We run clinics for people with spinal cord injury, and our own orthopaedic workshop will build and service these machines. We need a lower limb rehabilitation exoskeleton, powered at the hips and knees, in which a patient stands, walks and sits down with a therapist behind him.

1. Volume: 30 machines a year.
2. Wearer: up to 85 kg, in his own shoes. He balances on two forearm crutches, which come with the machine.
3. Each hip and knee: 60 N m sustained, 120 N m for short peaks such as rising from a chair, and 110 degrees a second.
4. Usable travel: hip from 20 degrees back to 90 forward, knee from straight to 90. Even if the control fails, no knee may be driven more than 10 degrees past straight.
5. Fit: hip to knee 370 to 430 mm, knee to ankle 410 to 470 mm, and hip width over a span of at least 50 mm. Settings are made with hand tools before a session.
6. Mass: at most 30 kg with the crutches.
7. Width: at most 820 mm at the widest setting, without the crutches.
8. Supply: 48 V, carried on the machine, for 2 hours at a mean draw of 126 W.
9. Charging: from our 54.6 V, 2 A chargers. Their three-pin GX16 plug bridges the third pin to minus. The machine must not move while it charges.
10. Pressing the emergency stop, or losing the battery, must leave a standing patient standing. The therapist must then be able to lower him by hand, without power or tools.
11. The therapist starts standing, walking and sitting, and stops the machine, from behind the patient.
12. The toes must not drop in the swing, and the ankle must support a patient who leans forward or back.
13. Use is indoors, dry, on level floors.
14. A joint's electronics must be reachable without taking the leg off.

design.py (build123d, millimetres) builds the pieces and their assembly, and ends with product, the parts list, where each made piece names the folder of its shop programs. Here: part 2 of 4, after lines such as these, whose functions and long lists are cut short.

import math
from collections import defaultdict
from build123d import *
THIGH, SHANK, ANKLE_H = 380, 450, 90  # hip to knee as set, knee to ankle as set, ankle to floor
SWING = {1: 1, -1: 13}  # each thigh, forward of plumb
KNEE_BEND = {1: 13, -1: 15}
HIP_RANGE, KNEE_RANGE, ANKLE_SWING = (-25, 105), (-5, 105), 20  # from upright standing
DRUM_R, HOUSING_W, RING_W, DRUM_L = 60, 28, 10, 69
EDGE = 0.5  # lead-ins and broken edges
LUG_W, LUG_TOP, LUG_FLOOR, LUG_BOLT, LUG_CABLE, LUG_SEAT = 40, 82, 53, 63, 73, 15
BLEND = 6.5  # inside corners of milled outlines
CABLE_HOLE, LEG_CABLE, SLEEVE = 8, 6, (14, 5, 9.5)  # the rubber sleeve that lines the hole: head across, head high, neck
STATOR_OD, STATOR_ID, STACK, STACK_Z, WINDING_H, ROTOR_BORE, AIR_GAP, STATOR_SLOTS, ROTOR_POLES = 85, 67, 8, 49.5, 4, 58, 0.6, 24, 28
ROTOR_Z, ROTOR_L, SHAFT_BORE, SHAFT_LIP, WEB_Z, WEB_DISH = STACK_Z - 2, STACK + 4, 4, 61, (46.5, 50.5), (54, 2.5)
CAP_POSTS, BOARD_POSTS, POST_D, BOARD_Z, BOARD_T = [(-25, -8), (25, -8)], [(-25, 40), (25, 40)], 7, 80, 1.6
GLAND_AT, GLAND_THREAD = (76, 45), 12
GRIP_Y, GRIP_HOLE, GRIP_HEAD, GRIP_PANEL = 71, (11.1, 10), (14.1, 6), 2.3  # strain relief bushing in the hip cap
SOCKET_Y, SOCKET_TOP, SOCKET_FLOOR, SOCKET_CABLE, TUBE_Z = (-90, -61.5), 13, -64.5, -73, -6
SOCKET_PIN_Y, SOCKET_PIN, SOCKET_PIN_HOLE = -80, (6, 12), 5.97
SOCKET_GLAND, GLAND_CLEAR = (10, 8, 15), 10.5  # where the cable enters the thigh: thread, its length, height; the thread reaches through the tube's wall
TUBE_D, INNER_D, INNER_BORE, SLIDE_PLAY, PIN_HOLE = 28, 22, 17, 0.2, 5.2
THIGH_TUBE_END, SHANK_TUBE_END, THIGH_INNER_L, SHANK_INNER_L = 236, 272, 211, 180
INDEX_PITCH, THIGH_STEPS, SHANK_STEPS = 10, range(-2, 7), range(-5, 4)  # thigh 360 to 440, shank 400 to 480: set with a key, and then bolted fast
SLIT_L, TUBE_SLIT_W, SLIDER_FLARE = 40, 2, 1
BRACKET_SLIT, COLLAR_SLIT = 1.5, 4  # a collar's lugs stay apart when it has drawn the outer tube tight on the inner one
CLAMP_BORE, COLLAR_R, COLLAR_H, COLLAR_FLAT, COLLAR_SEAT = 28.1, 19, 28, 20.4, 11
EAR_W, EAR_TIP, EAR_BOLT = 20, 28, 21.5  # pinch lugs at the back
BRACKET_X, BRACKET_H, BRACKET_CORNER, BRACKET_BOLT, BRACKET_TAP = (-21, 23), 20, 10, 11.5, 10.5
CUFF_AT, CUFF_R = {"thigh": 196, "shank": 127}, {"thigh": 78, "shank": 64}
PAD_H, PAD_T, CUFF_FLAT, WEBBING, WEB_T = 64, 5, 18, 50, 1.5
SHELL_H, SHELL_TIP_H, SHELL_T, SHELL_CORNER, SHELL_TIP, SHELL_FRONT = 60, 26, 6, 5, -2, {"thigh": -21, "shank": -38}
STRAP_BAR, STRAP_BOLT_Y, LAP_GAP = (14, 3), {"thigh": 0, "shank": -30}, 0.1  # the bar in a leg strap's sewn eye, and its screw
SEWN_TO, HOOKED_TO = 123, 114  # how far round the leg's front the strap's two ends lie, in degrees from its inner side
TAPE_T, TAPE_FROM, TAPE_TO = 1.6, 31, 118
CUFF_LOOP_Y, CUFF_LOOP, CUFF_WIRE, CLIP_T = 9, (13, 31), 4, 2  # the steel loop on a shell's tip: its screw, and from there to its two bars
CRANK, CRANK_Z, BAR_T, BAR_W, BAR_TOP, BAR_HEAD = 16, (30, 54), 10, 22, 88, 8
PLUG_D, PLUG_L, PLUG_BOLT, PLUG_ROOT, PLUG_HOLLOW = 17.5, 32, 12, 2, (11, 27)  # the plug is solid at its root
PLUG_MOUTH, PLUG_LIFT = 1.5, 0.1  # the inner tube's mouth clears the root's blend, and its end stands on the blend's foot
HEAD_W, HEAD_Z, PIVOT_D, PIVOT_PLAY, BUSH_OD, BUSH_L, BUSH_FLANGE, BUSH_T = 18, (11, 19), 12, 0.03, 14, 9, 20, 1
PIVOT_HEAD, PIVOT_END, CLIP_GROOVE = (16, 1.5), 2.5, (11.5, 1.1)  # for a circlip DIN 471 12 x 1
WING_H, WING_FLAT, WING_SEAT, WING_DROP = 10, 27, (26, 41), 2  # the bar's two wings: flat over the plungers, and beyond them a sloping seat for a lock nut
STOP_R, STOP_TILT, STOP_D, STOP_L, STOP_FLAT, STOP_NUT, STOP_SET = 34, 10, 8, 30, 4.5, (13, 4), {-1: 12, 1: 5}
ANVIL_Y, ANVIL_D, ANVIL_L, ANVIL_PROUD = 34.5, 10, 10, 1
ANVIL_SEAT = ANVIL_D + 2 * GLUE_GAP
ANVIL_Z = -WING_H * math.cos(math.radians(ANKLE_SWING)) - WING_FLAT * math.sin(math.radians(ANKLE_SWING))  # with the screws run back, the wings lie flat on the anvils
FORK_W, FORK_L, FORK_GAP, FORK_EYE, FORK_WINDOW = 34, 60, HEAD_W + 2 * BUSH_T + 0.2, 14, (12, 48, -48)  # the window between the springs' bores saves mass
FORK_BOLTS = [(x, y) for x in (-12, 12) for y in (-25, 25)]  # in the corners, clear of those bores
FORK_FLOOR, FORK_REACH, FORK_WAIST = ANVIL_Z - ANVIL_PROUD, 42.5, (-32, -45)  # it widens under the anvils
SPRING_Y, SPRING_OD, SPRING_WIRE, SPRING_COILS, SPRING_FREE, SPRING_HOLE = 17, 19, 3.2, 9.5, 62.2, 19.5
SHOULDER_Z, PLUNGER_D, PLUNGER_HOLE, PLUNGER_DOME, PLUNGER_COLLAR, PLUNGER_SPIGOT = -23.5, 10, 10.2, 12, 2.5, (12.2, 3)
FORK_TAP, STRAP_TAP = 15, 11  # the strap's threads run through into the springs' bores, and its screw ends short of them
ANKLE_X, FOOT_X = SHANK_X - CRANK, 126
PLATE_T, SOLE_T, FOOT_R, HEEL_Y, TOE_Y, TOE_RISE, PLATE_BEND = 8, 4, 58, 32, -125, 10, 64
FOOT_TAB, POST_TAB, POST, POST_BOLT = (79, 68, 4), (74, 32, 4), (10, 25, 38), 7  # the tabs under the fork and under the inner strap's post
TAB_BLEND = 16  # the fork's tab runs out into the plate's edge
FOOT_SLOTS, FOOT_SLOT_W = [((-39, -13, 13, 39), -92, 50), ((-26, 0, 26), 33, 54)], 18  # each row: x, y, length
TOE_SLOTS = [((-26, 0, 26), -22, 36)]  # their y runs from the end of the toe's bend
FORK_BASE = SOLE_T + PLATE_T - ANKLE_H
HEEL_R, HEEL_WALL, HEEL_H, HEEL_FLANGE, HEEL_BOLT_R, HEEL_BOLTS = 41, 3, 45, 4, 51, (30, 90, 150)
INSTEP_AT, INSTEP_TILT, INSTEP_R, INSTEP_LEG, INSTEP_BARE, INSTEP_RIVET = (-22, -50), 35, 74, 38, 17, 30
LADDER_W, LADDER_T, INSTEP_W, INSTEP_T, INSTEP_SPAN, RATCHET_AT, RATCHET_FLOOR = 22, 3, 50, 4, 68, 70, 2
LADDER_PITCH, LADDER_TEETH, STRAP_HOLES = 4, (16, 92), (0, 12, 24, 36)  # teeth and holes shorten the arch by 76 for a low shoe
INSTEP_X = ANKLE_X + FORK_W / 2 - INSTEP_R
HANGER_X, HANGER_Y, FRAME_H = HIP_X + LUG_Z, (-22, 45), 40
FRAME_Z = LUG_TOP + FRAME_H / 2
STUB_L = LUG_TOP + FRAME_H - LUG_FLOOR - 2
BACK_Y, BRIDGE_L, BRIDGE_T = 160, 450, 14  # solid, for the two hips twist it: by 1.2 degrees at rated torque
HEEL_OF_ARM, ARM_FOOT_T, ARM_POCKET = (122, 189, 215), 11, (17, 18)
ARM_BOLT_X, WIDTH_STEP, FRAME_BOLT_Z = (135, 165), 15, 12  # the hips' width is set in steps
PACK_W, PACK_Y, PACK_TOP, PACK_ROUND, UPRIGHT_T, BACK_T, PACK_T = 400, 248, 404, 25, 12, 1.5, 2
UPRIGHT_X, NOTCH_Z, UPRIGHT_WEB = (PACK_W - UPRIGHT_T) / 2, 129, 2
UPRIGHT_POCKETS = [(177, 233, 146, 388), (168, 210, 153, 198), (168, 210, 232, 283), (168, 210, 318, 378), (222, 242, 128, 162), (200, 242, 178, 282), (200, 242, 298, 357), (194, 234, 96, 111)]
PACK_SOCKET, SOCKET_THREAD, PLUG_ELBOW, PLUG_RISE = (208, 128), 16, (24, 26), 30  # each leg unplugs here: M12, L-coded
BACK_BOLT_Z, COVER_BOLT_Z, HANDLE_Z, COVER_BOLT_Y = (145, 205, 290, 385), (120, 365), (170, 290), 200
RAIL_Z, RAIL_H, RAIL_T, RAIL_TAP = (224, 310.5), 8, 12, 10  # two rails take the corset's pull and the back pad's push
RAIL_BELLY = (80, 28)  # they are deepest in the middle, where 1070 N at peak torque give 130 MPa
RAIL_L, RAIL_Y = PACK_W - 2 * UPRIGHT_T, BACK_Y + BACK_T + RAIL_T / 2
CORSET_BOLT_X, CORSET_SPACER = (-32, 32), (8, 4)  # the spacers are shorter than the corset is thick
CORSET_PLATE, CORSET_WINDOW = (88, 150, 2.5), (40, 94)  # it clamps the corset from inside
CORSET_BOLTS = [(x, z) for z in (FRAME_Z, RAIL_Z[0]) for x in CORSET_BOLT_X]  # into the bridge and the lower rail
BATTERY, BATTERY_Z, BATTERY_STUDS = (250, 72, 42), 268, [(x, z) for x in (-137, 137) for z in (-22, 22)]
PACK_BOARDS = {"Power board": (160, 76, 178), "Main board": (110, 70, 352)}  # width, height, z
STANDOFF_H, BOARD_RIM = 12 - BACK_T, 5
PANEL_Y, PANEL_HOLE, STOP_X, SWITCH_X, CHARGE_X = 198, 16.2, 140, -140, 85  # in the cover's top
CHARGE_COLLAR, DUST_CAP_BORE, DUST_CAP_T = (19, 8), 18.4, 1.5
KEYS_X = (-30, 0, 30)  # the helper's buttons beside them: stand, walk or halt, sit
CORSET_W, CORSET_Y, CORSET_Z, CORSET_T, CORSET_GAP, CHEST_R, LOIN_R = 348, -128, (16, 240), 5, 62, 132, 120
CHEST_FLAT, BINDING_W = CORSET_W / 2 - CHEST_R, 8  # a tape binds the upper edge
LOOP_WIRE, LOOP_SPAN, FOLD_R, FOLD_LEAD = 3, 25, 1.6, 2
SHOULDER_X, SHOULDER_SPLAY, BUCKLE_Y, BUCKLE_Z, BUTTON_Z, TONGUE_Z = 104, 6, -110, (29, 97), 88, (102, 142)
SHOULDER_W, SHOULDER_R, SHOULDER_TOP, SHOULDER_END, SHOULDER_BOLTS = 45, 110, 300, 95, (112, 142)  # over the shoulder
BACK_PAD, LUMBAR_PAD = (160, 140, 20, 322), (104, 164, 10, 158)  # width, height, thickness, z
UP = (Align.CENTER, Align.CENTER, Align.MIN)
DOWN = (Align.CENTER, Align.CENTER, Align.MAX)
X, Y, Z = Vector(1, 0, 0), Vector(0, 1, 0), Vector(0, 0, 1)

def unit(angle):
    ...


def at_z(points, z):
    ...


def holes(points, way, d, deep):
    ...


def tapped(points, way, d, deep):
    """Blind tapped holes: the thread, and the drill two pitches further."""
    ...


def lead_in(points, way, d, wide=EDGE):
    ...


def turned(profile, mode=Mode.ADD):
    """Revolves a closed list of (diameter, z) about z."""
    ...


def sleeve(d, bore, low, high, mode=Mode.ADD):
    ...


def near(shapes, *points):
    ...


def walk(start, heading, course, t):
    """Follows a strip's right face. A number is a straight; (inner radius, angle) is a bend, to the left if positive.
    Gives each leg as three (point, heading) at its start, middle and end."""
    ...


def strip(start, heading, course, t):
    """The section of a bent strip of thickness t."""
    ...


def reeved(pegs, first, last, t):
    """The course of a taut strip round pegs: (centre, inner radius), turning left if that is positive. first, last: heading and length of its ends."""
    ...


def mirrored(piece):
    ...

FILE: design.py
def make_hall_board():
    top = STACK + WINDING_H
    with BuildPart() as board:
        sleeve(STATOR_OD - 6, STATOR_ID + 1, top, top + 1.2)
        Box(STATOR_OD, STATOR_OD, 3 * top, align=(Align.CENTER, Align.MAX, Align.CENTER), mode=Mode.SUBTRACT)
        with Locations((0, 0, STACK + 0.2)):
            with PolarLocations(STATOR_ID / 2 + 0.65, 3, 90 - 240 / ROTOR_POLES, 720 / ROTOR_POLES):  # 120 electrical degrees apart
                Box(1, 2.8, WINDING_H + 0.5, align=UP)
    return board.part


def make_rotor():
    with BuildPart() as rotor:
        sleeve(STATOR_ID - 2 * AIR_GAP, ROTOR_BORE, 0, ROTOR_L)
        with PolarLocations(STATOR_ID / 2 - AIR_GAP, ROTOR_POLES):
            Box(5.4, 0.5, ROTOR_L, align=UP, mode=Mode.SUBTRACT)
    return rotor.part


def make_ring(d, bore, high):
    """A bearing's ring, a washer, a spacer or a standoff."""
    with BuildPart() as ring:
        sleeve(d, bore, 0, high)
    return ring.part


def make_pin(d, length):
    with BuildPart() as pin:
        Cylinder(d / 2, length, align=UP)
        chamfer(pin.edges().filter_by(GeomType.CIRCLE), min(d / 10, length / 15))
    return pin.part


# ======== Legs ========

TUBE_TOP = 0.2 - SOCKET_FLOOR  # the outer tubes start so far below their joint: the pins' chamfers draw them off the socket's floor into line


def outer_tube(end, cuff):
    """Drawn in the link's frame: z up with the joint at 0, -y forward, +x outward."""
    with BuildPart() as tube:
        seat = TUBE_D - 0.05
        turned([(INNER_D, -TUBE_TOP), (seat - 2 * EDGE, -TUBE_TOP), (seat, -TUBE_TOP - EDGE), (seat, SOCKET_Y[0] - 1), (TUBE_D, SOCKET_Y[0] - 1), (TUBE_D, -end), (INNER_D, -end)])
        holes([(0, -TUBE_D / 2, SOCKET_PIN_Y)], Y, SOCKET_PIN_HOLE, TUBE_D)
        holes([(0, 0, COLLAR_H / 2 - end)], -Y, PIN_HOLE, TUBE_D)
        holes([(-TUBE_D / 2, 0, -cuff)], X, PIN_HOLE, TUBE_D)  # a screw's tip keeps the cuff from turning
        with BuildSketch(Plane((0, 0, -end), Z, Y)):
            SlotOverall(2 * SLIT_L, TUBE_SLIT_W)
        extrude(amount=TUBE_D, mode=Mode.SUBTRACT)
    return tube.part


def make_thigh_tube():
    plain = outer_tube(THIGH_TUBE_END, CUFF_AT["thigh"])
    with BuildPart() as tube:
        add(plain)
        holes([(-TUBE_D / 2, 0, SOCKET_CABLE)], X, GLAND_CLEAR, TUBE_D)  # through both walls: the tube serves left and right
    return tube.part


def make_shank_tube():
    return outer_tube(SHANK_TUBE_END, CUFF_AT["shank"])


THIGH_INDEX = [THIGH - LUG_FLOOR - THIGH_TUBE_END + COLLAR_H / 2 + k * INDEX_PITCH for k in THIGH_STEPS]
SHANK_INDEX = [SHANK - BAR_TOP - SHANK_TUBE_END + COLLAR_H / 2 + k * INDEX_PITCH for k in SHANK_STEPS]
LUG_DEEP = LUG_TOP - LUG_FLOOR
PLUG_SEAT = [(PLUG_D + 2 * PLUG_MOUTH, PLUG_LIFT), (PLUG_D, PLUG_ROOT), (PLUG_D, PLUG_L + 2)]


def make_thigh_slider():
    """The inner tube, from its lower end up."""
    with BuildPart() as tube:
        seat, slide = INNER_D - 0.04, INNER_D - SLIDE_PLAY
        turned([(INNER_BORE, 0), (seat - 2 * EDGE, 0), (seat, EDGE), (seat, LUG_DEEP), (slide, LUG_DEEP), (slide, THIGH_INNER_L - EDGE), (slide - 2 * EDGE, THIGH_INNER_L),
                (INNER_BORE + 2 * SLIDER_FLARE, THIGH_INNER_L), (INNER_BORE, THIGH_INNER_L - 3 * SLIDER_FLARE)])  # flared, for the cable slides in here
        holes([(0, 0, z) for z in THIGH_INDEX], -Y, PIN_HOLE, INNER_D)
        holes([(0, -INNER_D / 2, LUG_BOLT - LUG_FLOOR)], Y, PIN_HOLE, INNER_D)
        holes([(-INNER_D / 2, 0, LUG_CABLE - LUG_FLOOR)], X, CABLE_HOLE, INNER_D)
    return tube.part


def make_shank_slider():
    with BuildPart() as tube:
        sleeve(INNER_D - SLIDE_PLAY, INNER_BORE, PLUG_LIFT, SHANK_INNER_L)
        turned([(0, PLUG_LIFT), *PLUG_SEAT, (0, PLUG_SEAT[-1][1])], Mode.SUBTRACT)
        holes([(0, 0, z) for z in SHANK_INDEX], -Y, PIN_HOLE, INNER_D)
        holes([(-INNER_D / 2, 0, PLUG_BOLT)], X, PIN_HOLE, INNER_D)
    return tube.part


def pinch(high, slit):
    """The bore, the slit and the pinch screw's hole of a clamp."""
    Cylinder(CLAMP_BORE / 2, high, mode=Mode.SUBTRACT)
    for way in (1, -1):
        lead_in([(0, 0, way * high / 2)], Z * -way, CLAMP_BORE)
    holes([(0, EAR_BOLT, 0)], -X, 5.5, EAR_W / 2)
    holes([(0, EAR_BOLT, 0)], X, 5, EAR_W)
    holes([(-EAR_W / 2, EAR_BOLT, 0)], -X, 9.5, EAR_W)
    Box(slit, EAR_TIP, high, align=(Align.CENTER, Align.MIN, Align.CENTER), mode=Mode.SUBTRACT)


def make_collar():
    with BuildPart() as collar:
        with BuildSketch() as outline:
            Circle(COLLAR_R)
            corner = Vector(COLLAR_SEAT / 2, -COLLAR_FLAT)  # the front rises to a seat for the index screw
            touch = unit(math.degrees(math.atan2(corner.Y, corner.X) + math.acos(COLLAR_R / corner.length))) * COLLAR_R
            Polygon((0, 0), (-touch.X, touch.Y), (-corner.X, corner.Y), (corner.X, corner.Y), (touch.X, touch.Y), align=None)
            Rectangle(EAR_W, EAR_TIP, align=(Align.CENTER, Align.MIN))
            fillet(near(outline.vertices(), (EAR_W / 2, COLLAR_R), (-EAR_W / 2, COLLAR_R)), BLEND)
            fillet(outline.vertices().group_by(Axis.Y)[-1], 1.5)
        extrude(amount=COLLAR_H / 2, both=True)
        chamfer(collar.faces().filter_by(Axis.Z).edges(), EDGE)
        pinch(COLLAR_H, COLLAR_SLIT)
        holes([(0, 0, 0)], -Y, 5, COLLAR_FLAT)
    return collar.part


def make_cuff_bracket():
    """+x points to the leg."""
    with BuildPart() as bracket:
        with BuildSketch() as outline:
            with Locations((sum(BRACKET_X) / 2, 0)):
                Rectangle(BRACKET_X[1] - BRACKET_X[0], 2 * COLLAR_R)
            fillet(near(outline.vertices(), (BRACKET_X[0], -COLLAR_R)), BRACKET_CORNER)
            Rectangle(EAR_W, EAR_TIP, align=(Align.CENTER, Align.MIN))
            fillet(near(outline.vertices(), (EAR_W / 2, COLLAR_R), (-EAR_W / 2, COLLAR_R)), BLEND)
            fillet(near(outline.vertices(), (EAR_W / 2, EAR_TIP), (-EAR_W / 2, EAR_TIP), (BRACKET_X[0], COLLAR_R), (BRACKET_X[1], COLLAR_R), (BRACKET_X[1], -COLLAR_R)), 1.5)
        extrude(amount=BRACKET_H / 2, both=True)
        chamfer(bracket.faces().filter_by(Axis.Z).edges(), EDGE)
        pinch(BRACKET_H, BRACKET_SLIT)
        tapped([(BRACKET_X[1], y, 0) for y in (-BRACKET_BOLT, BRACKET_BOLT)], -X, 5, BRACKET_TAP)
        holes([(0, 0, 0)], -X, 5, -BRACKET_X[0])
    return bracket.part


def cuff_x(limb, across):
    """0 is the leg's outer side, 1 its middle, 2 its inner side."""
    return BRACKET_X[1] + SHELL_T + across * CUFF_R[limb]


def shell_course(limb):
    """From the inner side of the leg round its back to the bracket."""
    return (cuff_x(limb, 2) + SHELL_T, SHELL_TIP), 90, [CUFF_FLAT - SHELL_TIP, (CUFF_R[limb], 180), CUFF_FLAT - SHELL_FRONT[limb]], SHELL_T


def pad_course(limb):
    r = CUFF_R[limb] - PAD_T
    return (cuff_x(limb, 2), SHELL_TIP), 90, [CUFF_FLAT - SHELL_TIP, (r, 180), 2 * CUFF_FLAT, (r, 180), CUFF_FLAT - 6], PAD_T


def strap_seat(limb):
    """Where the strap's eye is screwed down: the thigh's outside the bracket, the shank's on its shell."""
    return Vector(BRACKET_X[limb == "shank"], STRAP_BOLT_Y[limb], 0)


def loop_seat(limb):
    return Vector(cuff_x(limb, 2) + SHELL_T, CUFF_LOOP_Y, 0)


def leg_strap_course(limb):
    """From its stitched end round the bar, across the leg's front, through the loop, and back onto its own loop tape."""
    front, r, (wide, thick) = (cuff_x(limb, 1), -CUFF_FLAT), CUFF_R[limb], STRAP_BAR
    edge, over = BRACKET_CORNER if limb == "thigh" else WEB_T, r + WEB_T + LAP_GAP
    corner = (strap_seat(limb).X + edge, BRACKET_CORNER - COLLAR_R if limb == "thigh" else SHELL_FRONT[limb])
    eye, loop = strap_seat(limb) + Vector(-WEB_T - thick / 2, wide / 2), loop_seat(limb) + Vector(CUFF_WIRE / 2 + 1, -CUFF_LOOP[1])
    pegs = [(front, -over), (corner, -edge - WEB_T - thick), (eye, -thick / 2), (corner, edge), (front, r), (loop, -CUFF_WIRE / 2 - LAP_GAP), (front, -r - WEB_T - 2 * TAPE_T)]
    return reeved(pegs, (-90 - SEWN_TO, 4), (-90 - HOOKED_TO, 4), WEB_T)


SHELL_BOLTS = [(BRACKET_X[1], y, 0) for y in (-BRACKET_BOLT, BRACKET_BOLT)]
SHELL_SEATS = [(x + SHELL_T, y, z) for x, y, z in SHELL_BOLTS]
EYE_T = STRAP_BAR[1] + 2 * WEB_T


def band(course, wide, pierced=(), way=X, d=5.5):
    with BuildPart() as piece:
        extrude(strip(*course), amount=wide / 2, both=True)
        if pierced:
            holes(pierced, way, d, 2 * SHELL_T)
    return piece.part


def cuff_shell(limb):
    plain, centre, r = band(shell_course(limb), SHELL_H, SHELL_BOLTS), Vector(cuff_x(limb, 1), CUFF_FLAT), CUFF_R[limb] + SHELL_T / 2
    with BuildPart() as shell:
        add(plain)
        for way in (1, -1):  # each edge falls evenly round the back, and runs on level to the tip
            for angle in range(0, 181, 15):
                half = (SHELL_TIP_H + (SHELL_H - SHELL_TIP_H) * angle / 180) / 2
                with BuildSketch(Plane(centre + unit(angle) * r + Z * (way * (half + SHELL_H / 4)), unit(angle), unit(angle + 90))):
                    Rectangle(2 * SHELL_T, SHELL_H / 2)
            loft(mode=Mode.SUBTRACT)
            with Locations(centre + X * r + Z * (way * (SHELL_TIP_H / 2 + SHELL_H / 4))):
                Box(2 * SHELL_T, SHELL_H, SHELL_H / 2, align=(Align.CENTER, Align.MAX, Align.CENTER), mode=Mode.SUBTRACT)
        fillet([e for e in shell.edges().filter_by(Axis.X) if e.center().Y < 0], SHELL_CORNER)
        lead_in(SHELL_SEATS, -X, 5.5, 2.85)  # ISO 10642 M5: the heads lie flush under the pad
        holes([loop_seat(limb)], -X, 5, SHELL_T)
        if limb == "shank":
            holes([strap_seat(limb)], X, 5, SHELL_T)
    return shell.part


def make_thigh_shell():
    return cuff_shell("thigh")


def make_shank_shell():
    return cuff_shell("shank")


def make_thigh_pad():
    return band(pad_course("thigh"), PAD_H)


def make_shank_pad():
    return band(pad_course("shank"), PAD_H)


def make_thigh_strap():
    return band(leg_strap_course("thigh"), WEBBING, [strap_seat("thigh")], -X)


def make_shank_strap():
    return band(leg_strap_course("shank"), WEBBING, [strap_seat("shank")], -X)


def leg_tape(limb, layer, end):
    """Layer 0 is the loop tape on the ply that lies on the leg, layer 1 the hook tape under the free end."""
    r = CUFF_R[limb] + WEB_T + layer * TAPE_T
    return band((Vector(cuff_x(limb, 1), -CUFF_FLAT) + unit(-TAPE_FROM) * r, -90 - TAPE_FROM, [(r, TAPE_FROM - end)], TAPE_T), WEBBING)


def make_thigh_loop_tape():
    return leg_tape("thigh", 0, TAPE_TO)


def make_thigh_hook_tape():
    return leg_tape("thigh", 1, HOOKED_TO)


def make_shank_loop_tape():
    return leg_tape("shank", 0, TAPE_TO)


def make_shank_hook_tape():
    return leg_tape("shank", 1, HOOKED_TO)


def make_strap_bar():
    """It takes the pull of the strap's whole width to the screw"""
    with BuildPart() as bar:
        with BuildSketch():
            RectangleRounded(STRAP_BAR[0], WEBBING, 2)
        extrude(amount=STRAP_BAR[1])
        holes([(0, 0, 0)], Z, 5.5, STRAP_BAR[1])
    return bar.part


def wire_loop(span, wire):
    """A welded loop for the webbing."""
    with BuildPart() as loop:
        with BuildSketch(mode=Mode.PRIVATE) as line:
            RectangleRounded(span, WEBBING + 2 * wire + 1, wire)
        path = line.sketch.faces()[0].outer_wire()
        with BuildSketch(Plane(path @ 0, z_dir=path % 0)):
            Circle(wire / 2)
        sweep(path=path)
    return loop.part


def make_cuff_loop():
    """A loop in a folded steel clip. The origin is the screw's hole, and x runs to the loop."""
    loop, eye = wire_loop(CUFF_LOOP[1] - CUFF_LOOP[0], CUFF_WIRE), CUFF_WIRE / 2 + 1
    with BuildPart() as clip:
        with BuildSketch():
            with Locations((CUFF_LOOP[0], 0)):
                Rectangle(CUFF_LOOP[0] + 8, SHELL_TIP_H - 2, align=(Align.MAX, Align.CENTER))
        extrude(amount=CLIP_T)
        fillet(clip.edges().filter_by(Axis.Z).group_by(Axis.X)[0], 6)
        with Locations((CUFF_LOOP[0], 0, eye + 0.1)):
            Cylinder(eye, SHELL_TIP_H - 2, rotation=(90, 0, 0))
        with Locations((sum(CUFF_LOOP) / 2, 0, eye)):
            add(loop)
        holes([(0, 0, 0)], Z, 5.3, CLIP_T)
    return clip.part


# ======== Ankle and foot ========

def on_wing(end, reach, rise):
    """A place (y, z) of the bar, so far out along a wing's seat and so far up its stop screw. end: -1 or 1 along y."""
    p = unit(STOP_TILT) * reach + unit(90 + STOP_TILT) * rise
    return end * p.X, p.Y


def stop_way(end):
    return Vector(0, *on_wing(end, 0, 1))


def over_anvil(tilt, reach):
    """How far up its stop screw a place of the wing lies that meets the anvil's face when the wing has dipped by so many degrees."""
    return (ANVIL_Z + reach * unit(tilt - STOP_TILT).Y) / unit(tilt - STOP_TILT).X


def stop_tip(tilt):
    """The ball's flat is drawn square to its screw, so that it meets the anvil with its edge"""
    return max(over_anvil(tilt, STOP_R + way * STOP_FLAT / 2) for way in (1, -1))


STOP_SEATS = {end: Vector(0, *on_wing(end, STOP_R, -WING_DROP)) for end in (-1, 1)}

def make_ankle_bar():
    """+x points outward."""
    slant = math.degrees(math.atan2(CRANK, CRANK_Z[1] - CRANK_Z[0]))
    shift, half, neck = BAR_T / 2 * math.tan(math.radians(slant / 2)), BAR_T / 2, BAR_TOP - BAR_HEAD
    head = [(HEAD_W / 2, -WING_H), (HEAD_W / 2, HEAD_Z[0]), (half, HEAD_Z[1])]
    wing = [(WING_FLAT, -WING_H), on_wing(1, WING_SEAT[1], over_anvil(ANKLE_SWING, WING_SEAT[1])), *[on_wing(1, reach, -WING_DROP) for reach in WING_SEAT[::-1]]]
    wing += [(BAR_W / 2, wing[-1][1]), (BAR_W / 2, BAR_TOP)]
    with BuildPart() as bar:
        with BuildSketch(Plane.XZ) as front:
            Polygon(*[(-x, z) for x, z in head[::-1]], *head, (half, CRANK_Z[0] - shift), (CRANK + half, CRANK_Z[1] - shift), (CRANK + half, neck), (CRANK + BAR_W / 2, neck), (CRANK + BAR_W / 2, BAR_TOP),
                    (CRANK - BAR_W / 2, BAR_TOP), (CRANK - BAR_W / 2, neck), (CRANK - half, neck), (CRANK - half, CRANK_Z[1] + shift), (-half, CRANK_Z[0] + shift), align=None)
            fillet([v for v in front.vertices() if HEAD_Z[0] < v.Y < neck - 1], BLEND)
            fillet(near(front.vertices(), (CRANK - half, neck), (CRANK + half, neck)), 4.5)
        extrude(amount=FORK_REACH, both=True)
        with BuildSketch(Plane.YZ) as side:
            Polygon(*wing, *[(-y, z) for y, z in wing[::-1]], align=None)
            fillet(near(side.vertices(), *[(end * wing[-2][0], wing[-2][1]) for end in (1, -1)], *[on_wing(end, WING_SEAT[0], -WING_DROP) for end in (1, -1)]), BLEND)
        extrude(amount=2 * CRANK, both=True, mode=Mode.INTERSECT)
        with Locations((CRANK, 0, BAR_TOP)):
            Cylinder((PLUG_D - 0.05) / 2, PLUG_L, align=UP)
        chamfer(bar.faces().sort_by(Axis.Z)[-1].edges(), EDGE)
        fillet(near(bar.edges().filter_by(GeomType.CIRCLE).filter_by_position(Axis.Z, BAR_TOP, BAR_TOP), (CRANK, 0, BAR_TOP)), PLUG_ROOT)
        holes([(-HEAD_W / 2, 0, 0)], X, BUSH_OD, HEAD_W)
        for way in (1, -1):
            lead_in([(way * HEAD_W / 2, 0, 0)], X * -way, BUSH_OD, BUSH_T)
            holes([STOP_SEATS[way]], -stop_way(way), STOP_D, 2 * WING_H)
        holes([(0, 0, BAR_TOP + PLUG_BOLT)], X, PIN_HOLE, 2 * CRANK)
        holes([(CRANK, 0, BAR_TOP + PLUG_L)], -Z, *PLUG_HOLLOW)
    return bar.part


PIVOT_SEAT = PIVOT_HEAD[1] - FORK_W / 2  # the pin's head lies flush in the inner cheek
SPRING_AT, ANVIL_AT = [(0, -SPRING_Y), (0, SPRING_Y)], [(0, -ANVIL_Y), (0, ANVIL_Y)]


def make_ankle_fork():
    flank = [(FORK_L / 2, FORK_BASE), (FORK_L / 2, FORK_WAIST[1]), (FORK_REACH, FORK_WAIST[0]), (FORK_REACH, FORK_FLOOR)]
    with BuildPart() as fork:
        with BuildSketch(Plane.YZ) as side:
            with BuildLine():
                foot = Polyline(*[(-y, z) for y, z in flank[::-1]], *flank)
                corner = Vector(flank[-1])
                touch = unit(math.degrees(math.atan2(corner.Y, corner.X) + math.acos(FORK_EYE / corner.length))) * FORK_EYE
                Line(corner, touch)
                ThreePointArc(touch, (0, FORK_EYE), (-touch.X, touch.Y))
                Line((-touch.X, touch.Y), foot @ 0)
            make_face()
            fillet(near(side.vertices(), *[(end * FORK_L / 2, FORK_WAIST[1]) for end in (1, -1)]), BLEND)
            with Locations((0, FORK_WINDOW[2])):
                RectangleRounded(*FORK_WINDOW[:2], 4.5, mode=Mode.SUBTRACT)
        extrude(amount=FORK_W / 2, both=True)
        with Locations((0, 0, FORK_FLOOR)):
            Box(FORK_GAP, 2 * FORK_REACH, FORK_L, align=UP, mode=Mode.SUBTRACT)
        holes(at_z(SPRING_AT, FORK_BASE), Z, SPRING_HOLE, SHOULDER_Z - FORK_BASE)
        lead_in(at_z(SPRING_AT, FORK_BASE), Z, SPRING_HOLE)
        holes(at_z(SPRING_AT, SHOULDER_Z), Z, PLUNGER_HOLE, FORK_FLOOR - SHOULDER_Z)
        holes(at_z(ANVIL_AT, FORK_FLOOR), -Z, ANVIL_SEAT, ANVIL_L - ANVIL_PROUD)
        lead_in(at_z(ANVIL_AT, FORK_FLOOR), -Z, ANVIL_SEAT)
        holes([(-FORK_W / 2, 0, 0)], X, PIVOT_D, FORK_W)
        holes([(PIVOT_SEAT, 0, 0)], -X, PIVOT_HEAD[0] + EDGE, FORK_W)
        tapped(at_z(FORK_BOLTS, FORK_BASE), Z, 5, FORK_TAP)
        holes([(FORK_W / 2, way * INSTEP_AT[0], INSTEP_AT[1]) for way in (1, -1)], -X, 5, STRAP_TAP)
    return fork.part


PIVOT_GRIP = FORK_W / 2 - PIVOT_SEAT + 0.05  # from under the pin's head to its groove


def ankle_pin_profile(stock=0):
    """From its free end to its head; the shank is f7."""
    d, end = PIVOT_D - PIVOT_PLAY + stock, PIVOT_GRIP + PIVOT_END
    return [(d - 2 * EDGE, end), (d, end - EDGE), (d, 0), (PIVOT_HEAD[0], 0), (PIVOT_HEAD[0], -PIVOT_HEAD[1])]


def make_ankle_pin():
    profile = ankle_pin_profile()
    with BuildPart() as pin:
        turned([(0, profile[0][1]), *profile, (0, profile[-1][1])])
        sleeve(PIVOT_D, CLIP_GROOVE[0], PIVOT_GRIP, PIVOT_GRIP + CLIP_GROOVE[1], Mode.SUBTRACT)
    return pin.part


def plunger_profile(stock=0):
    """From the rim of its dome down; the face that rests on the shoulder is z = 0. stock: what the lathe leaves on dome and pin, a side."""
    top, pin, collar, (d, long) = -WING_H - SHOULDER_Z, PLUNGER_D + 2 * stock, SPRING_HOLE - 0.2, PLUNGER_SPIGOT
    rim, low = top - PLUNGER_DOME + math.sqrt((PLUNGER_DOME + stock)**2 - pin**2 / 4), -PLUNGER_COLLAR - long
    return top + stock, [(pin, rim), (pin, 0), (collar, 0), (collar, -PLUNGER_COLLAR), (d, -PLUNGER_COLLAR), (d, low + EDGE), (d - 2 * EDGE, low)]


def make_plunger():
    top, profile = plunger_profile()
    with BuildPart() as plunger:
        with BuildSketch(Plane.XZ):
            with BuildLine():
                Polyline(*[(d / 2, z) for d, z in profile], (0, profile[-1][1]), (0, top))
                RadiusArc((0, top), (profile[0][0] / 2, profile[0][1]), PLUNGER_DOME)
            make_face()
        revolve(axis=Axis.Z)
    return plunger.part


def plunger_sunk(tilt, end):
    """How far the wing has pushed a plunger off its shoulder, with the toes so many degrees up. end: -1 before the axis, 1 behind it."""
    reach = WING_H + PLUNGER_DOME
    return max(0, (reach - end * SPRING_Y * unit(tilt).Y) / unit(tilt).X - reach)


def spring_length(side, end):
    """From the footplate up to the plunger's collar, as the ankle stands."""
    return SHOULDER_Z - PLUNGER_COLLAR - FORK_BASE - plunger_sunk(KNEE_BEND[side] - SWING[side], end)


def ankle_spring(side, end):
    return make_ring(SPRING_OD, SPRING_OD - 2 * SPRING_WIRE, spring_length(side, end))



def make_left_front_spring():
    return ankle_spring(1, -1)


def make_left_rear_spring():
    return ankle_spring(1, 1)


def make_right_front_spring():
    return ankle_spring(-1, -1)


def make_right_rear_spring():
    return ankle_spring(-1, 1)


ALONG_FOOT = Plane((0, 0, 0), -Y, -X)  # its x runs to the toes, its y up
FOOT_BOLTS = [(ANKLE_X - FOOT_X + x, y) for x, y in FORK_BOLTS]
HEEL_BOLT_AT = [tuple(unit(a) * HEEL_BOLT_R + Y * HEEL_Y)[:2] for a in HEEL_BOLTS]
POST_X = INSTEP_X - INSTEP_R - FOOT_X + POST[0] / 2
POST_HOLE_Z = INSTEP_AT[1] - FORK_BASE
POST_BOLTS = [(POST_X, INSTEP_AT[0] + way * POST_BOLT) for way in (1, -1)]


def foot_tabs(outline):
    RectangleRounded(*FOOT_TAB, align=(Align.MIN, Align.CENTER))
    fillet(near(outline.vertices(), *[(FOOT_R, end * FOOT_TAB[1] / 2) for end in (1, -1)]), TAB_BLEND)
    with Locations((0, INSTEP_AT[0])):
        RectangleRounded(*POST_TAB, align=(Align.MAX, Align.CENTER))


def foot_slots(rows):
    for xs, y, length in rows:
        with Locations(*[(x, y) for x in xs]):
            SlotOverall(length, FOOT_SLOT_W, rotation=90)


def tread_course(low, t, bend):
    return (-HEEL_Y, low), 0, [HEEL_Y - TOE_Y, (bend, TOE_RISE)], t


def toe_plane(course):
    """The toe's underside, from the end of its bend."""
    tip = list(walk(*course))[-1][-1][0]
    return Plane(ALONG_FOOT.from_local_coords(tip), X, Z.rotate(Axis.X, -TOE_RISE))


def tread(low, t, bend):
    """The left foot's outline from z = low up, with its toe turned up."""
    course = tread_course(low, t, bend)
    with BuildPart() as plate:
        extrude(ALONG_FOOT * strip(*course), amount=FOOT_R, both=True)
        with BuildSketch(toe_plane(course)):
            Circle(FOOT_R)
            Rectangle(2 * FOOT_R, FOOT_R, align=(Align.CENTER, Align.MIN), mode=Mode.SUBTRACT)
        extrude(amount=t)
        with BuildSketch(Plane.XY.offset(low)) as outline:
            with Locations((0, HEEL_Y)):
                Circle(FOOT_R)
                Rectangle(2 * FOOT_R, HEEL_Y - TOE_Y, align=(Align.CENTER, Align.MAX))
            foot_tabs(outline)
        extrude(amount=t)
    return plate.part


def make_left_footplate():
    flat = tread(0, PLATE_T, PLATE_BEND)
    with BuildPart() as plate:
        add(flat)
        for plane, rows in ((Plane.XY, FOOT_SLOTS), (toe_plane(tread_course(0, PLATE_T, PLATE_BEND)), TOE_SLOTS)):
            with BuildSketch(plane):
                foot_slots(rows)
            extrude(amount=PLATE_T, mode=Mode.SUBTRACT)
        holes(at_z(FOOT_BOLTS + POST_BOLTS, 0), Z, 5.5, PLATE_T)
        lead_in(at_z(FOOT_BOLTS + POST_BOLTS, 0), Z, 5.5, 2.85)  # ISO 10642 M5
        holes(at_z(HEEL_BOLT_AT, 0), Z, 4, PLATE_T)
    return plate.part


def make_strap_post():
    """It takes the inner strap: the footplate is too hard to be bent up so tightly."""
    with BuildPart() as post:
        Box(*POST, align=UP)
        tapped([(0, way * POST_BOLT, 0) for way in (1, -1)], Z, 5, FORK_TAP)
        holes([(-POST[0] / 2, 0, POST_HOLE_Z)], X, 5, POST[0])
    return post.part


def make_left_sole():
    return tread(-SOLE_T, SOLE_T, PLATE_BEND + PLATE_T)


def make_right_footplate():
    return mirrored(make_left_footplate())


def make_right_sole():
    return mirrored(make_left_sole())


def make_heel_cup():
    """A wall behind the heel"""
    with BuildPart() as cup:
        rim = 2 * (HEEL_R + HEEL_WALL)
        turned([(2 * HEEL_R, 0), (2 * FOOT_R - 2, 0), (2 * FOOT_R - 2, HEEL_FLANGE), (rim + 4, HEEL_FLANGE), (rim, HEEL_FLANGE + 4), (rim, HEEL_H), (2 * HEEL_R, HEEL_H)])
        Box(3 * FOOT_R, FOOT_R, HEEL_H, align=(Align.CENTER, Align.MAX, Align.MIN), mode=Mode.SUBTRACT)
        with BuildSketch(Plane.YZ):  # the rim falls toward the front
            Polygon((0, HEEL_H / 2), (HEEL_R / 2, HEEL_H), (0, HEEL_H), align=None)
        extrude(amount=FOOT_R, both=True, mode=Mode.SUBTRACT)
        holes([(x, y - HEEL_Y, 0) for x, y in HEEL_BOLT_AT], Z, 4.5, HEEL_FLANGE)
    return cup.part


def on_instep(angle, out=0):
    """A place on the strap's arch, so many degrees outward of its top; its z points away from the shoe."""
    way = unit(90 - angle)
    return Plane(Y * INSTEP_LEG + way * (INSTEP_R + out), Z, way)


def make_instep_pad():
    with BuildPart() as pad:
        with Locations((0, INSTEP_LEG)):
            Cylinder(INSTEP_R, INSTEP_W)
            Cylinder(INSTEP_R - INSTEP_T, INSTEP_W, mode=Mode.SUBTRACT)
        reach = unit(90 - INSTEP_SPAN) * INSTEP_R
        with BuildSketch():
            Polygon((0, INSTEP_LEG), *[(x * 2 * reach.X, INSTEP_LEG + y) for x, y in ((1, 2 * reach.Y), (1, 2 * INSTEP_R), (-1, 2 * INSTEP_R), (-1, 2 * reach.Y))], align=None)
        extrude(amount=INSTEP_W, both=True, mode=Mode.INTERSECT)
        fillet([e for e in pad.edges().filter_by(GeomType.LINE) if abs(e.length - INSTEP_T) < 0.01 and abs(e.center().X) > 1], 14)
        for angle in (-INSTEP_RIVET, INSTEP_RIVET):
            place = on_instep(angle, 1 - INSTEP_T)
            holes([place.origin], place.z_dir, 4.2, INSTEP_T)
            holes([place.origin], -place.z_dir, 8, 2)
    return pad.part


def strap_eye():
    """The end that is screwed to the foot."""
    with Locations(Plane((INSTEP_R, 0, 0), z_dir=X)):
        Cylinder(LADDER_W / 2, LADDER_T, align=UP)
    holes([(INSTEP_R, 0, 0)], X, 5.5, LADDER_T)


def strap_tip(strap):
    """The rounded, ribbed end that is riveted to the pad."""
    fillet(near(strap.edges(), *[on_instep(INSTEP_BARE, LADDER_T / 2).origin + Z * (way * LADDER_W / 2) for way in (1, -1)]), 6)
    with Locations(*[on_instep(a, LADDER_T) for a in range(INSTEP_RIVET + 6, RATCHET_AT - 14, 3)]):
        Box(LADDER_W - 6, 2, 2, mode=Mode.SUBTRACT)
    rivet = on_instep(INSTEP_RIVET, -1)
    holes([rivet.origin], rivet.z_dir, 4.2, LADDER_T + 2)


def make_inner_strap():
    with BuildPart() as strap:
        extrude(strip((INSTEP_R + LADDER_T, 0), 90, [INSTEP_LEG, (INSTEP_R, 90 - INSTEP_BARE)], LADDER_T), amount=LADDER_W / 2, both=True)
        strap_eye()
        strap_tip(strap)
        holes([(INSTEP_R, y, 0) for y in STRAP_HOLES[1:]], X, 5.5, LADDER_T)
    return strap.part


def make_ratchet_tail():
    """It carries the ratchet on the pad."""
    start = RATCHET_AT + 6
    with BuildPart() as strap:
        extrude(strip(on_instep(start, LADDER_T).origin, 180 - start, [(INSTEP_R, start - INSTEP_BARE)], LADDER_T), amount=LADDER_W / 2, both=True)
        strap_tip(strap)
    return strap.part


def make_ladder_strap():
    """From the fork up through the ratchet, with its end free: the ratchet draws it tight, and lets it go for the shoe."""
    start, out, back = (INSTEP_R + LADDER_T, 0), [12, (6, -22)], (10, 112 - RATCHET_AT)
    way = on_instep(RATCHET_AT, 2 * LADDER_T + RATCHET_FLOOR)
    short = (way.origin - list(walk(start, 90, [*out, back], LADDER_T))[-1][-1][0]).dot(way.z_dir)
    course = start, 90, [*out, short / unit(90 + out[1][1]).dot(way.z_dir), back, 52], LADDER_T
    face = Wire([Edge.make_three_point_arc(a, b, c) if isinstance(leg, tuple) else Edge.make_line(a, c) for leg, ((a, _), (b, _), (c, _)) in zip(course[2], walk(*course))])
    with BuildPart() as strap:
        extrude(strip(*course), amount=LADDER_W / 2, both=True)
        strap_eye()
        with Locations(*[Plane(face @ (s / face.length), Z, face % (s / face.length)) for s in range(*LADDER_TEETH, LADDER_PITCH)]):
            Box(LADDER_W - 6, 2, LADDER_PITCH / 2, mode=Mode.SUBTRACT)
    return strap.part


def make_ratchet_frame():
    with BuildPart() as frame:
        with BuildSketch(Plane.YZ):
            Polygon((-17, 0), (17, 0), (17, 11), (4, 11), (-17, 5), align=None)
        extrude(amount=LADDER_W / 2 + 3, both=True)
        with Locations((0, 0, RATCHET_FLOOR)):
            Box(LADDER_W, 40, 12, align=UP, mode=Mode.SUBTRACT)
    return frame.part


def make_ratchet_lever():
    with BuildPart() as lever:
        with BuildSketch(Plane.YZ) as side:
            Polygon((15, RATCHET_FLOOR + LADDER_T), (15, 13), (0, 16), (-24, 19), (-25, 14), (-4, 9), (2, RATCHET_FLOOR + LADDER_T), align=None)
            fillet(side.vertices(), 1.5)
        extrude(amount=LADDER_W / 2, both=True)
    return lever.part


def make_bush():
    low = BUSH_T - BUSH_L
    with BuildPart() as bush:
        turned([(PIVOT_D, BUSH_T), (BUSH_FLANGE, BUSH_T), (BUSH_FLANGE, 0), (BUSH_OD, 0), (BUSH_OD, low + 0.6), (BUSH_OD - 0.4, low), (PIVOT_D, low)])
    return bush.part


def make_circlip():
    r, lug, gap = CLIP_GROOVE[0] / 2, 3.3, 3.3
    with BuildPart() as clip:
        with BuildSketch():
            Rectangle(3 * gap, r + lug, align=(Align.CENTER, Align.MAX))
            Circle(r + lug, mode=Mode.INTERSECT)
            with Locations((0, 0.4)):
                Circle(r + 1.4)
            Circle(r, mode=Mode.SUBTRACT)
            Rectangle(gap, r + lug, align=(Align.CENTER, Align.MAX), mode=Mode.SUBTRACT)
            with Locations((-gap, -r - 0.8), (gap, -r - 0.8)):
                Circle(0.85, mode=Mode.SUBTRACT)
        extrude(amount=1)
    return clip.part


def make_stop_screw():
    """The origin is the middle of the ball's flat."""
    with BuildPart() as screw:
        turned([(0, 0), (STOP_FLAT, 0), (STOP_FLAT + 1, 1), (STOP_D - 1.6, 1), (STOP_D, 1.8), (STOP_D, STOP_L), (0, STOP_L)])
        hexagon(4, STOP_L - 4, 4, Mode.SUBTRACT)
    return screw.part


# ======== Pelvis and backpack ========

STUB_HOLES = (LUG_BOLT - LUG_FLOOR, FRAME_Z - LUG_FLOOR)


def make_hanger_stub():
    with BuildPart() as stub:
        Cylinder((INNER_D - 0.04) / 2, STUB_L, align=UP)
        chamfer(stub.edges().filter_by(GeomType.CIRCLE), EDGE)
        holes([(0, -INNER_D / 2, STUB_HOLES[0])], Y, PIN_HOLE, INNER_D)
        holes([(-INNER_D / 2, 0, STUB_HOLES[1])], X, PIN_HOLE, INNER_D)
        tapped([(0, 0, STUB_L)], -Z, 6, 10)
    return stub.part


ARM_BOLTS = [(x, z) for x in ARM_BOLT_X for z in (-FRAME_BOLT_Z, FRAME_BOLT_Z)]


def make_pelvis_arm():
    """The left one; turned over, it is the right one."""
    inner, outer, front = HANGER_X - HOUSING_W / 2, HANGER_X + HOUSING_W / 2, BACK_Y - ARM_FOOT_T
    with BuildPart() as arm:
        with BuildSketch() as plan:
            Polygon((inner, HANGER_Y[0]), (outer, HANGER_Y[0]), (outer, HANGER_Y[1]), (HEEL_OF_ARM[2], BACK_Y), (HEEL_OF_ARM[0], BACK_Y), (HEEL_OF_ARM[0], front), (HEEL_OF_ARM[1], front), (inner, HANGER_Y[1]), align=None)
            fillet(near(plan.vertices(), (inner, HANGER_Y[1]), (outer, HANGER_Y[1]), (HEEL_OF_ARM[1], front)), 12)
            fillet(near(plan.vertices(), (inner, HANGER_Y[0]), (outer, HANGER_Y[0]), (HEEL_OF_ARM[2], BACK_Y), (HEEL_OF_ARM[0], BACK_Y), (HEEL_OF_ARM[0], front)), 2)
        extrude(amount=FRAME_H / 2, both=True)
        chamfer(arm.faces().filter_by(Axis.Z).edges(), EDGE)
        a, b = Vector(HANGER_X, HANGER_Y[1]), Vector((HEEL_OF_ARM[1] + HEEL_OF_ARM[2]) / 2 + 2, front - 3)
        with BuildSketch(Plane.XY.offset(-FRAME_H / 2), Plane.XY.offset(FRAME_H / 2 - ARM_POCKET[1])):
            SlotCenterPoint((a + b) / 2, a, ARM_POCKET[0])
        extrude(amount=ARM_POCKET[1], mode=Mode.SUBTRACT)
        holes([(HANGER_X, 0, -FRAME_H / 2)], Z, INNER_D, FRAME_H)
        for way in (1, -1):
            lead_in([(HANGER_X, 0, way * FRAME_H / 2)], Z * -way, INNER_D)
        holes([(inner, 0, 0)], X, PIN_HOLE, HOUSING_W)
        holes([(x, front, z) for x, z in ARM_BOLTS], Y, 6.6, ARM_FOOT_T)
    return arm.part


BRIDGE_TAPS = [(way * (ARM_BOLT_X[0] + k * WIDTH_STEP), z) for way in (1, -1) for k in range(-1, 4) for z in (-FRAME_BOLT_Z, FRAME_BOLT_Z)]
BRIDGE_BOLTS = [(way * UPRIGHT_X, z) for way in (1, -1) for z in (-FRAME_BOLT_Z, FRAME_BOLT_Z)]


def make_bridge():
    """Its front face is z = 0."""
    with BuildPart() as bridge:
        Box(BRIDGE_L, FRAME_H, BRIDGE_T, align=DOWN)
        holes([(x, 0, 0) for x in CORSET_BOLT_X], -Z, 4, BRIDGE_T)
        holes(at_z(BRIDGE_TAPS, 0), -Z, 6, BRIDGE_T)
        holes(at_z(BRIDGE_BOLTS, 0), -Z, 6.6, BRIDGE_T)
        holes(at_z(BRIDGE_BOLTS, 0), -Z, 11, 6.5)
    return bridge.part


def make_rail():
    """Its front edge is y = 0."""
    half = [(RAIL_L / 2, 0), (RAIL_L / 2, RAIL_T), (RAIL_BELLY[0] / 2, RAIL_BELLY[1])]
    with BuildPart() as rail:
        with BuildSketch():
            Polygon(*half, *[(-x, y) for x, y in half[::-1]], align=None)
        extrude(amount=RAIL_H)
        tapped([(x, 0, RAIL_H / 2) for x in CORSET_BOLT_X], Y, 4, RAIL_TAP)
        for way in (1, -1):
            tapped([(way * RAIL_L / 2, RAIL_T / 2, RAIL_H / 2)], X * -way, 4, RAIL_TAP)
    return rail.part


RAIL_BOLTS = [(RAIL_Y, z) for z in RAIL_Z]
UPRIGHT_TAPS = [([(BACK_Y + BACK_T, z) for z in BACK_BOLT_Z], (1, 0), 4, 10), ([(BACK_Y + BRIDGE_T, FRAME_Z + z) for z in (-FRAME_BOLT_Z, FRAME_BOLT_Z)], (1, 0), 6, 14),
                ([(PACK_Y, z) for z in COVER_BOLT_Z], (-1, 0), 4, 9), ([(PACK_Y, z) for z in HANDLE_Z], (-1, 0), 5, 10), ([(COVER_BOLT_Y, PACK_TOP)], (0, -1), 4, 9), ([(COVER_BOLT_Y, LUG_TOP)], (0, 1), 4, 9)]


def make_upright():
    """A side of the backpack, lying flat: its x is the frame's y, its y the frame's z."""
    front, notch = BACK_Y + BACK_T, BACK_Y + BRIDGE_T
    with BuildPart() as upright:
        with BuildSketch() as side:
            Polygon((notch, LUG_TOP), (PACK_Y, LUG_TOP), (PACK_Y, PACK_TOP), (front, PACK_TOP), (front, NOTCH_Z), (notch, NOTCH_Z), align=None)
            fillet(side.vertices().group_by(Axis.X)[-1], PACK_ROUND)
            fillet(near(side.vertices(), (notch, NOTCH_Z)), BLEND)
        extrude(amount=UPRIGHT_T / 2, both=True)
        with BuildSketch(Plane.XY.offset(-UPRIGHT_T / 2), Plane.XY.offset(UPRIGHT_WEB / 2)):
            for y0, y1, z0, z1 in UPRIGHT_POCKETS:
                with Locations((y0, z0)):
                    RectangleRounded(y1 - y0, z1 - z0, BLEND, align=(Align.MIN, Align.MIN))
        extrude(amount=(UPRIGHT_T - UPRIGHT_WEB) / 2, mode=Mode.SUBTRACT)
        holes([(*PACK_SOCKET, -UPRIGHT_T / 2)], Z, SOCKET_THREAD, UPRIGHT_T)  # M16 x 1.5 for the leg's socket
        holes(at_z(RAIL_BOLTS, -UPRIGHT_T / 2), Z, 4.5, UPRIGHT_T)
        for points, way, d, deep in UPRIGHT_TAPS:
            tapped(at_z(points, 0), Vector(way), d, deep)
    return upright.part


def shoulder_frame(side):
    """x runs forward, y up the strap, from the corset's top edge."""
    up = Z.rotate(Axis.Y, side * SHOULDER_SPLAY)
    return Plane((side * SHOULDER_X, 0, CORSET_Z[1]), -Y, (-Y).cross(up))


def board_holes(name):
    wide, high, _ = PACK_BOARDS[name]
    return [(x * (wide / 2 - BOARD_RIM), y * (high / 2 - BOARD_RIM)) for x in (-1, 1) for y in (-1, 1)]


SHOULDER_NUTS = {side: [(p.X, p.Z) for v in SHOULDER_BOLTS for p in [shoulder_frame(side).from_local_coords((0, v))]] for side in (1, -1)}
BACK_BOLTS = [(way * UPRIGHT_X, z) for way in (1, -1) for z in BACK_BOLT_Z]
BACK_NUTS, BACK_HOLES = SHOULDER_NUTS[1] + SHOULDER_NUTS[-1], BACK_BOLTS + CORSET_BOLTS[2:]
BACK_STUDS = [(x, BATTERY_Z + z) for x, z in BATTERY_STUDS]
BACK_STANDOFFS = [(x, PACK_BOARDS[name][2] + y) for name in PACK_BOARDS for x, y in board_holes(name)]
BACK_LOW = LUG_TOP + FRAME_H + 0.5


def make_back_plate():
    """Lying flat, its inner face down."""
    with BuildPart() as plate:
        with BuildSketch():
            with Locations((0, BACK_LOW)):
                RectangleRounded(PACK_W, PACK_TOP - BACK_LOW, 2, align=(Align.CENTER, Align.MIN))
        extrude(amount=BACK_T)
        for points, d in ((BACK_HOLES, 4.5), (BACK_NUTS, 5.4), (BACK_STUDS, 4), (BACK_STANDOFFS, 4.2)):  # the last three take self-clinching parts
            holes(at_z(points, 0), Z, d, BACK_T)
    return plate.part


def cover_course():
    """Bottom, back and top of the backpack: x is the frame's y, y its z, z its x"""
    return (BACK_Y + 1, LUG_TOP - PACK_T), 0, [PACK_Y - PACK_ROUND - BACK_Y - 1, (PACK_ROUND, 90), PACK_TOP - LUG_TOP - 2 * PACK_ROUND, (PACK_ROUND, 90), PACK_Y - PACK_ROUND - BACK_Y], PACK_T


COVER_HOLES = [([(x, y, way * UPRIGHT_X) for x, y in points for way in (1, -1)], -Vector(inward), d + 0.5) for points, inward, d, _ in UPRIGHT_TAPS[2:]]
COVER_HOLES += [([(PANEL_Y, PACK_TOP, x) for x in (STOP_X, SWITCH_X, CHARGE_X, *KEYS_X)], Y, PANEL_HOLE)]
VENTS, VENT = [(PACK_Y, z, x) for z in (135, 150, 335, 350) for x in (-70, 0, 70)], (50, 5)


def make_back_cover():
    with BuildPart() as cover:
        extrude(strip(*cover_course()), amount=PACK_W / 2, both=True)
        for points, way, d in COVER_HOLES:
            holes(points, way, d, PACK_T)
        with BuildSketch(*[Plane(p, Z, X) for p in VENTS]):
            SlotOverall(*VENT)
        extrude(amount=PACK_T, dir=X, mode=Mode.SUBTRACT)
    return cover.part


def pack_board(name):
    with BuildPart() as board:
        with BuildSketch():
            RectangleRounded(*PACK_BOARDS[name][:2], 2)
        extrude(amount=BOARD_T)
        holes(at_z(board_holes(name), 0), Z, 3.2, BOARD_T)
    return board.part


def make_power_board():
    return pack_board("Power board")


def make_main_board():
    return pack_board("Main board")


def make_battery():
    with BuildPart() as pack:
        Box(*BATTERY, align=UP)
        fillet(pack.edges().filter_by(Axis.Z) + pack.faces().sort_by(Axis.Z)[-1].edges(), 4)
        with BuildSketch():
            RectangleRounded(BATTERY[0] + 42, BATTERY[1] - 10, 6)
        extrude(amount=4)
        holes(at_z(BATTERY_STUDS, 0), Z, 4.5, 4)
    return pack.part


HANDLE_SPAN, HANDLE_SEAT = HANDLE_Z[1] - HANDLE_Z[0], 9


def make_handle():
    with BuildPart() as handle:
        with BuildSketch(Plane.XZ) as side:
            Trapezoid(HANDLE_SPAN + 22, 42, 70, align=(Align.CENTER, Align.MIN))
            Trapezoid(HANDLE_SPAN - 20, 30, 78, align=(Align.CENTER, Align.MIN), mode=Mode.SUBTRACT)
            fillet([v for v in side.vertices() if v.Y > 1], 12)
        extrude(amount=9, both=True)
        ends = [(way * HANDLE_SPAN / 2, 0, HANDLE_SEAT) for way in (1, -1)]
        holes(ends, -Z, 5.5, HANDLE_SEAT)
        holes(ends, Z, 10, 42)
    return handle.part


def make_panel_body(collar, high, deep):
    """A switch or socket for a 16 mm panel hole; the panel's front is z = 0."""
    with BuildPart() as body:
        turned([(0, high), (collar - 2, high), (collar, high - 1), (collar, 0), (16, 0), (16, -10), (15, -10), (15, -deep), (0, -deep)])
        with Locations((0, 0, -deep)):
            with GridLocations(8, 0, 2, 1):
                Box(0.5, 2.8, 6, align=DOWN)
    return body.part


def make_dust_cap():
    """It grips the charge socket's collar, and has a tab to pull. Its tether is left off"""
    d, high = DUST_CAP_BORE, CHARGE_COLLAR[1]
    with BuildPart() as cap:
        turned([(d, 1), (d + 2 * DUST_CAP_T, 1), (d + 2 * DUST_CAP_T, high + DUST_CAP_T), (0, high + DUST_CAP_T), (0, high), (d, high)])
        with BuildSketch(Plane.XY.offset(high)):
            SlotCenterPoint((0, d / 2), (0, 0), d / 2)
        extrude(amount=DUST_CAP_T)
    return cap.part


def make_mushroom():
    with BuildPart() as head:
        Cylinder(15, 14, align=UP)
        fillet(head.edges().group_by(Axis.Z)[-1], 7)
        Cylinder(6.5, 8, align=DOWN)
    return head.part


def make_gland():
    with BuildPart() as gland:
        turned([(0, -GLAND_THREAD), (12, -GLAND_THREAD), (12, 5.5), (16.7, 5.5), (16.7, 16), (15.9, 17), (12, 22), (0, 22)])
        hexagon(15, 0, 3.5)
        holes([(0, 0, -GLAND_THREAD)], Z, 7.2, GLAND_THREAD + 22)
    return gland.part


def make_thigh_gland():
    d, long, high = SOCKET_GLAND
    with BuildPart() as gland:
        turned([(0, -long), (d, -long), (d, 4), (13, 4), (13, high - 4), (9, high), (0, high)])
        hexagon(13, 0, 3)
        holes([(0, 0, -long)], Z, LEG_CABLE + 0.2, long + high)
    return gland.part


def make_leg_socket():
    with BuildPart() as socket:
        Cylinder(SOCKET_THREAD / 2, UPRIGHT_T, align=DOWN)
        hexagon(19, 0, 4)
        holes([(0, 0, 4)], -Z, 12, 9)
    return socket.part


def make_leg_plug():
    """In the socket's frame; the cable leaves toward +x."""
    high, long = PLUG_ELBOW
    with BuildPart() as plug:
        turned([(0, -4.5), (12, -4.5), (12, 4), (17, 4), (17, 13), (15, 13), (15, high + 6), (12, high + 7.5), (0, high + 7.5)])
        with Locations(Plane((0, 0, high), z_dir=X)):
            Cone(7, 5, long, align=UP)
    return plug.part


def make_cord_grip():
    """Two hinged halves that pinch the cable and snap into the cap."""
    (d, flats), (head, high), tail, neck, corner = GRIP_HOLE, GRIP_HEAD, 9, 2.5, LEG_CABLE / 2 - 0.01
    with BuildPart() as grip:
        Cylinder(d / 2 - 0.1, neck, align=DOWN)
        with Locations((0, 0, -tail)):
            Cone(d / 2 - 0.9, d / 2 + 0.5, tail - neck, align=UP)
        Box(2 * d, flats - 0.2, 2 * (tail + high), mode=Mode.INTERSECT)
        with BuildSketch():
            Circle(head / 2)
            Rectangle(head, flats + 2.4, mode=Mode.INTERSECT)
        extrude(amount=high)
        fillet(grip.faces().sort_by(Axis.Z)[-1].edges(), 0.8)
        for y, z, deep in ((0, -tail, tail + high), (0.5, -tail, 0.4 * tail), (-0.5, -0.35 * tail, 0.4 * tail), (0.5, 0.4 * high, 0.4 * tail)):  # ridges stay between them
            with BuildSketch(Plane.XY.offset(z)):
                with Locations((0, y)):
                    RectangleRounded(LEG_CABLE, LEG_CABLE, corner)
            extrude(amount=deep, mode=Mode.SUBTRACT)
        Box(2 * d, 0.3, tail, align=DOWN, mode=Mode.SUBTRACT)
        Box(head, 0.3, high, align=(Align.MAX, Align.CENTER, Align.MIN), mode=Mode.SUBTRACT)
    return grip.part


def make_cable_sleeve():
    head, high, neck = SLEEVE
    with BuildPart() as rubber:
        turned([(LEG_CABLE + 0.4, high), (head - 2, high), (head, high - 1), (head, 0), (CABLE_HOLE, 0), (CABLE_HOLE, -neck), (CABLE_HOLE + 1.2, -neck), (CABLE_HOLE, -neck - 1), (LEG_CABLE + 1, -neck - 1), (LEG_CABLE + 0.4, 2 - neck)])
    return rubber.part

TIE_W, TIE_T, TIE_HEAD = 2.5, 1, (5, 4.7, 3.6)


def make_cable_tie():
    """The cable runs along y."""
    r = LEG_CABLE / 2
    with BuildPart() as tie:
        with Locations((-r - TIE_T / 2, 0, -r - TIE_HEAD[2] / 2)):
            Box(*TIE_HEAD)
            fillet(tie.edges().filter_by(Axis.Z), TIE_HEAD[0] / 5)
            fillet(tie.faces().sort_by(Axis.Z)[0].edges(), TIE_T / 3)
            Box(2 * TIE_T, TIE_W + 0.6, TIE_HEAD[2], mode=Mode.SUBTRACT)
            Box(TIE_T, TIE_W, TIE_HEAD[2])
        with BuildSketch(Plane.XZ):
            for size, mode in ((r + TIE_T, Mode.ADD), (r, Mode.SUBTRACT)):
                Circle(size, mode=mode)
                Rectangle(size, size, align=(Align.MAX, Align.MAX), mode=mode)
        extrude(amount=TIE_W / 2, both=True)
    return tie.part


def make_knob():
    with BuildPart() as knob:
        turned([(0, -12), (6, -12), (6, 0), (14, 0), (14, 5), (20, 8), (20, 20), (17, 23), (0, 23)])
        with Locations((0, 0, 7)):
            with PolarLocations(10.5, 12):
                Cylinder(1.3, 17, align=UP, mode=Mode.SUBTRACT)
    return knob.part


# ======== Corset and straps ========

def corset_course():
    front, side, back = CHEST_FLAT - CORSET_GAP / 2, BACK_Y - CORSET_Y - CHEST_R - LOIN_R, CORSET_W - 2 * LOIN_R
    chest, loin = (CHEST_R - CORSET_T, 90), (LOIN_R - CORSET_T, 90)
    return (CORSET_GAP / 2, CORSET_Y), 0, [front, chest, side, loin, back, loin, side, chest, front], CORSET_T


CORSET_H, CORSET_MID = CORSET_Z[1] - CORSET_Z[0], sum(CORSET_Z) / 2
CORSET_HOLES = [(x, BACK_Y, z - CORSET_MID) for x, z in CORSET_BOLTS]


def make_corset():
    # Quilted layers of cloth and foam, cut as one sheet
    return band(corset_course(), CORSET_H, CORSET_HOLES, -Y, CORSET_SPACER[0])


def binding_course():
    """Along one wing, from the gap to where the loin curves in to the back plate."""
    (x, y), heading, (front, _, side, *_), _ = corset_course()
    return (x, y - WEB_T), heading, [front, (CHEST_R, 90), side, (LOIN_R, 60), 4], WEB_T


def make_corset_binding():
    return band(binding_course(), BINDING_W)


LUMBAR_HOLES = [(x, z - LUMBAR_PAD[3]) for x, z in CORSET_BOLTS]


def make_corset_plate():
    with BuildPart() as plate:
        with BuildSketch():
            RectangleRounded(*CORSET_PLATE[:2], 8)
            RectangleRounded(*CORSET_WINDOW, 12, mode=Mode.SUBTRACT)
        extrude(amount=CORSET_PLATE[2])
        holes(at_z(LUMBAR_HOLES, 0), Z, 4.5, CORSET_PLATE[2])
    return plate.part


FOLD_OUT = CHEST_R + WEB_T + FOLD_R  # the loop's bars stand so far from the middle of the corset's corner
LOOP_R = math.hypot(FOLD_OUT, FOLD_LEAD)
LOOP_HALF = math.degrees(math.asin(LOOP_SPAN / 2 / LOOP_R))
FOLD_OFF = LOOP_HALF + math.degrees(math.atan2(FOLD_LEAD, FOLD_OUT))
OVER_R = FOLD_OUT + FOLD_R


def on_chest(side, angle, r):
    return Vector(side * CHEST_FLAT, CORSET_Y + CHEST_R) + unit(side * angle - 90) * r
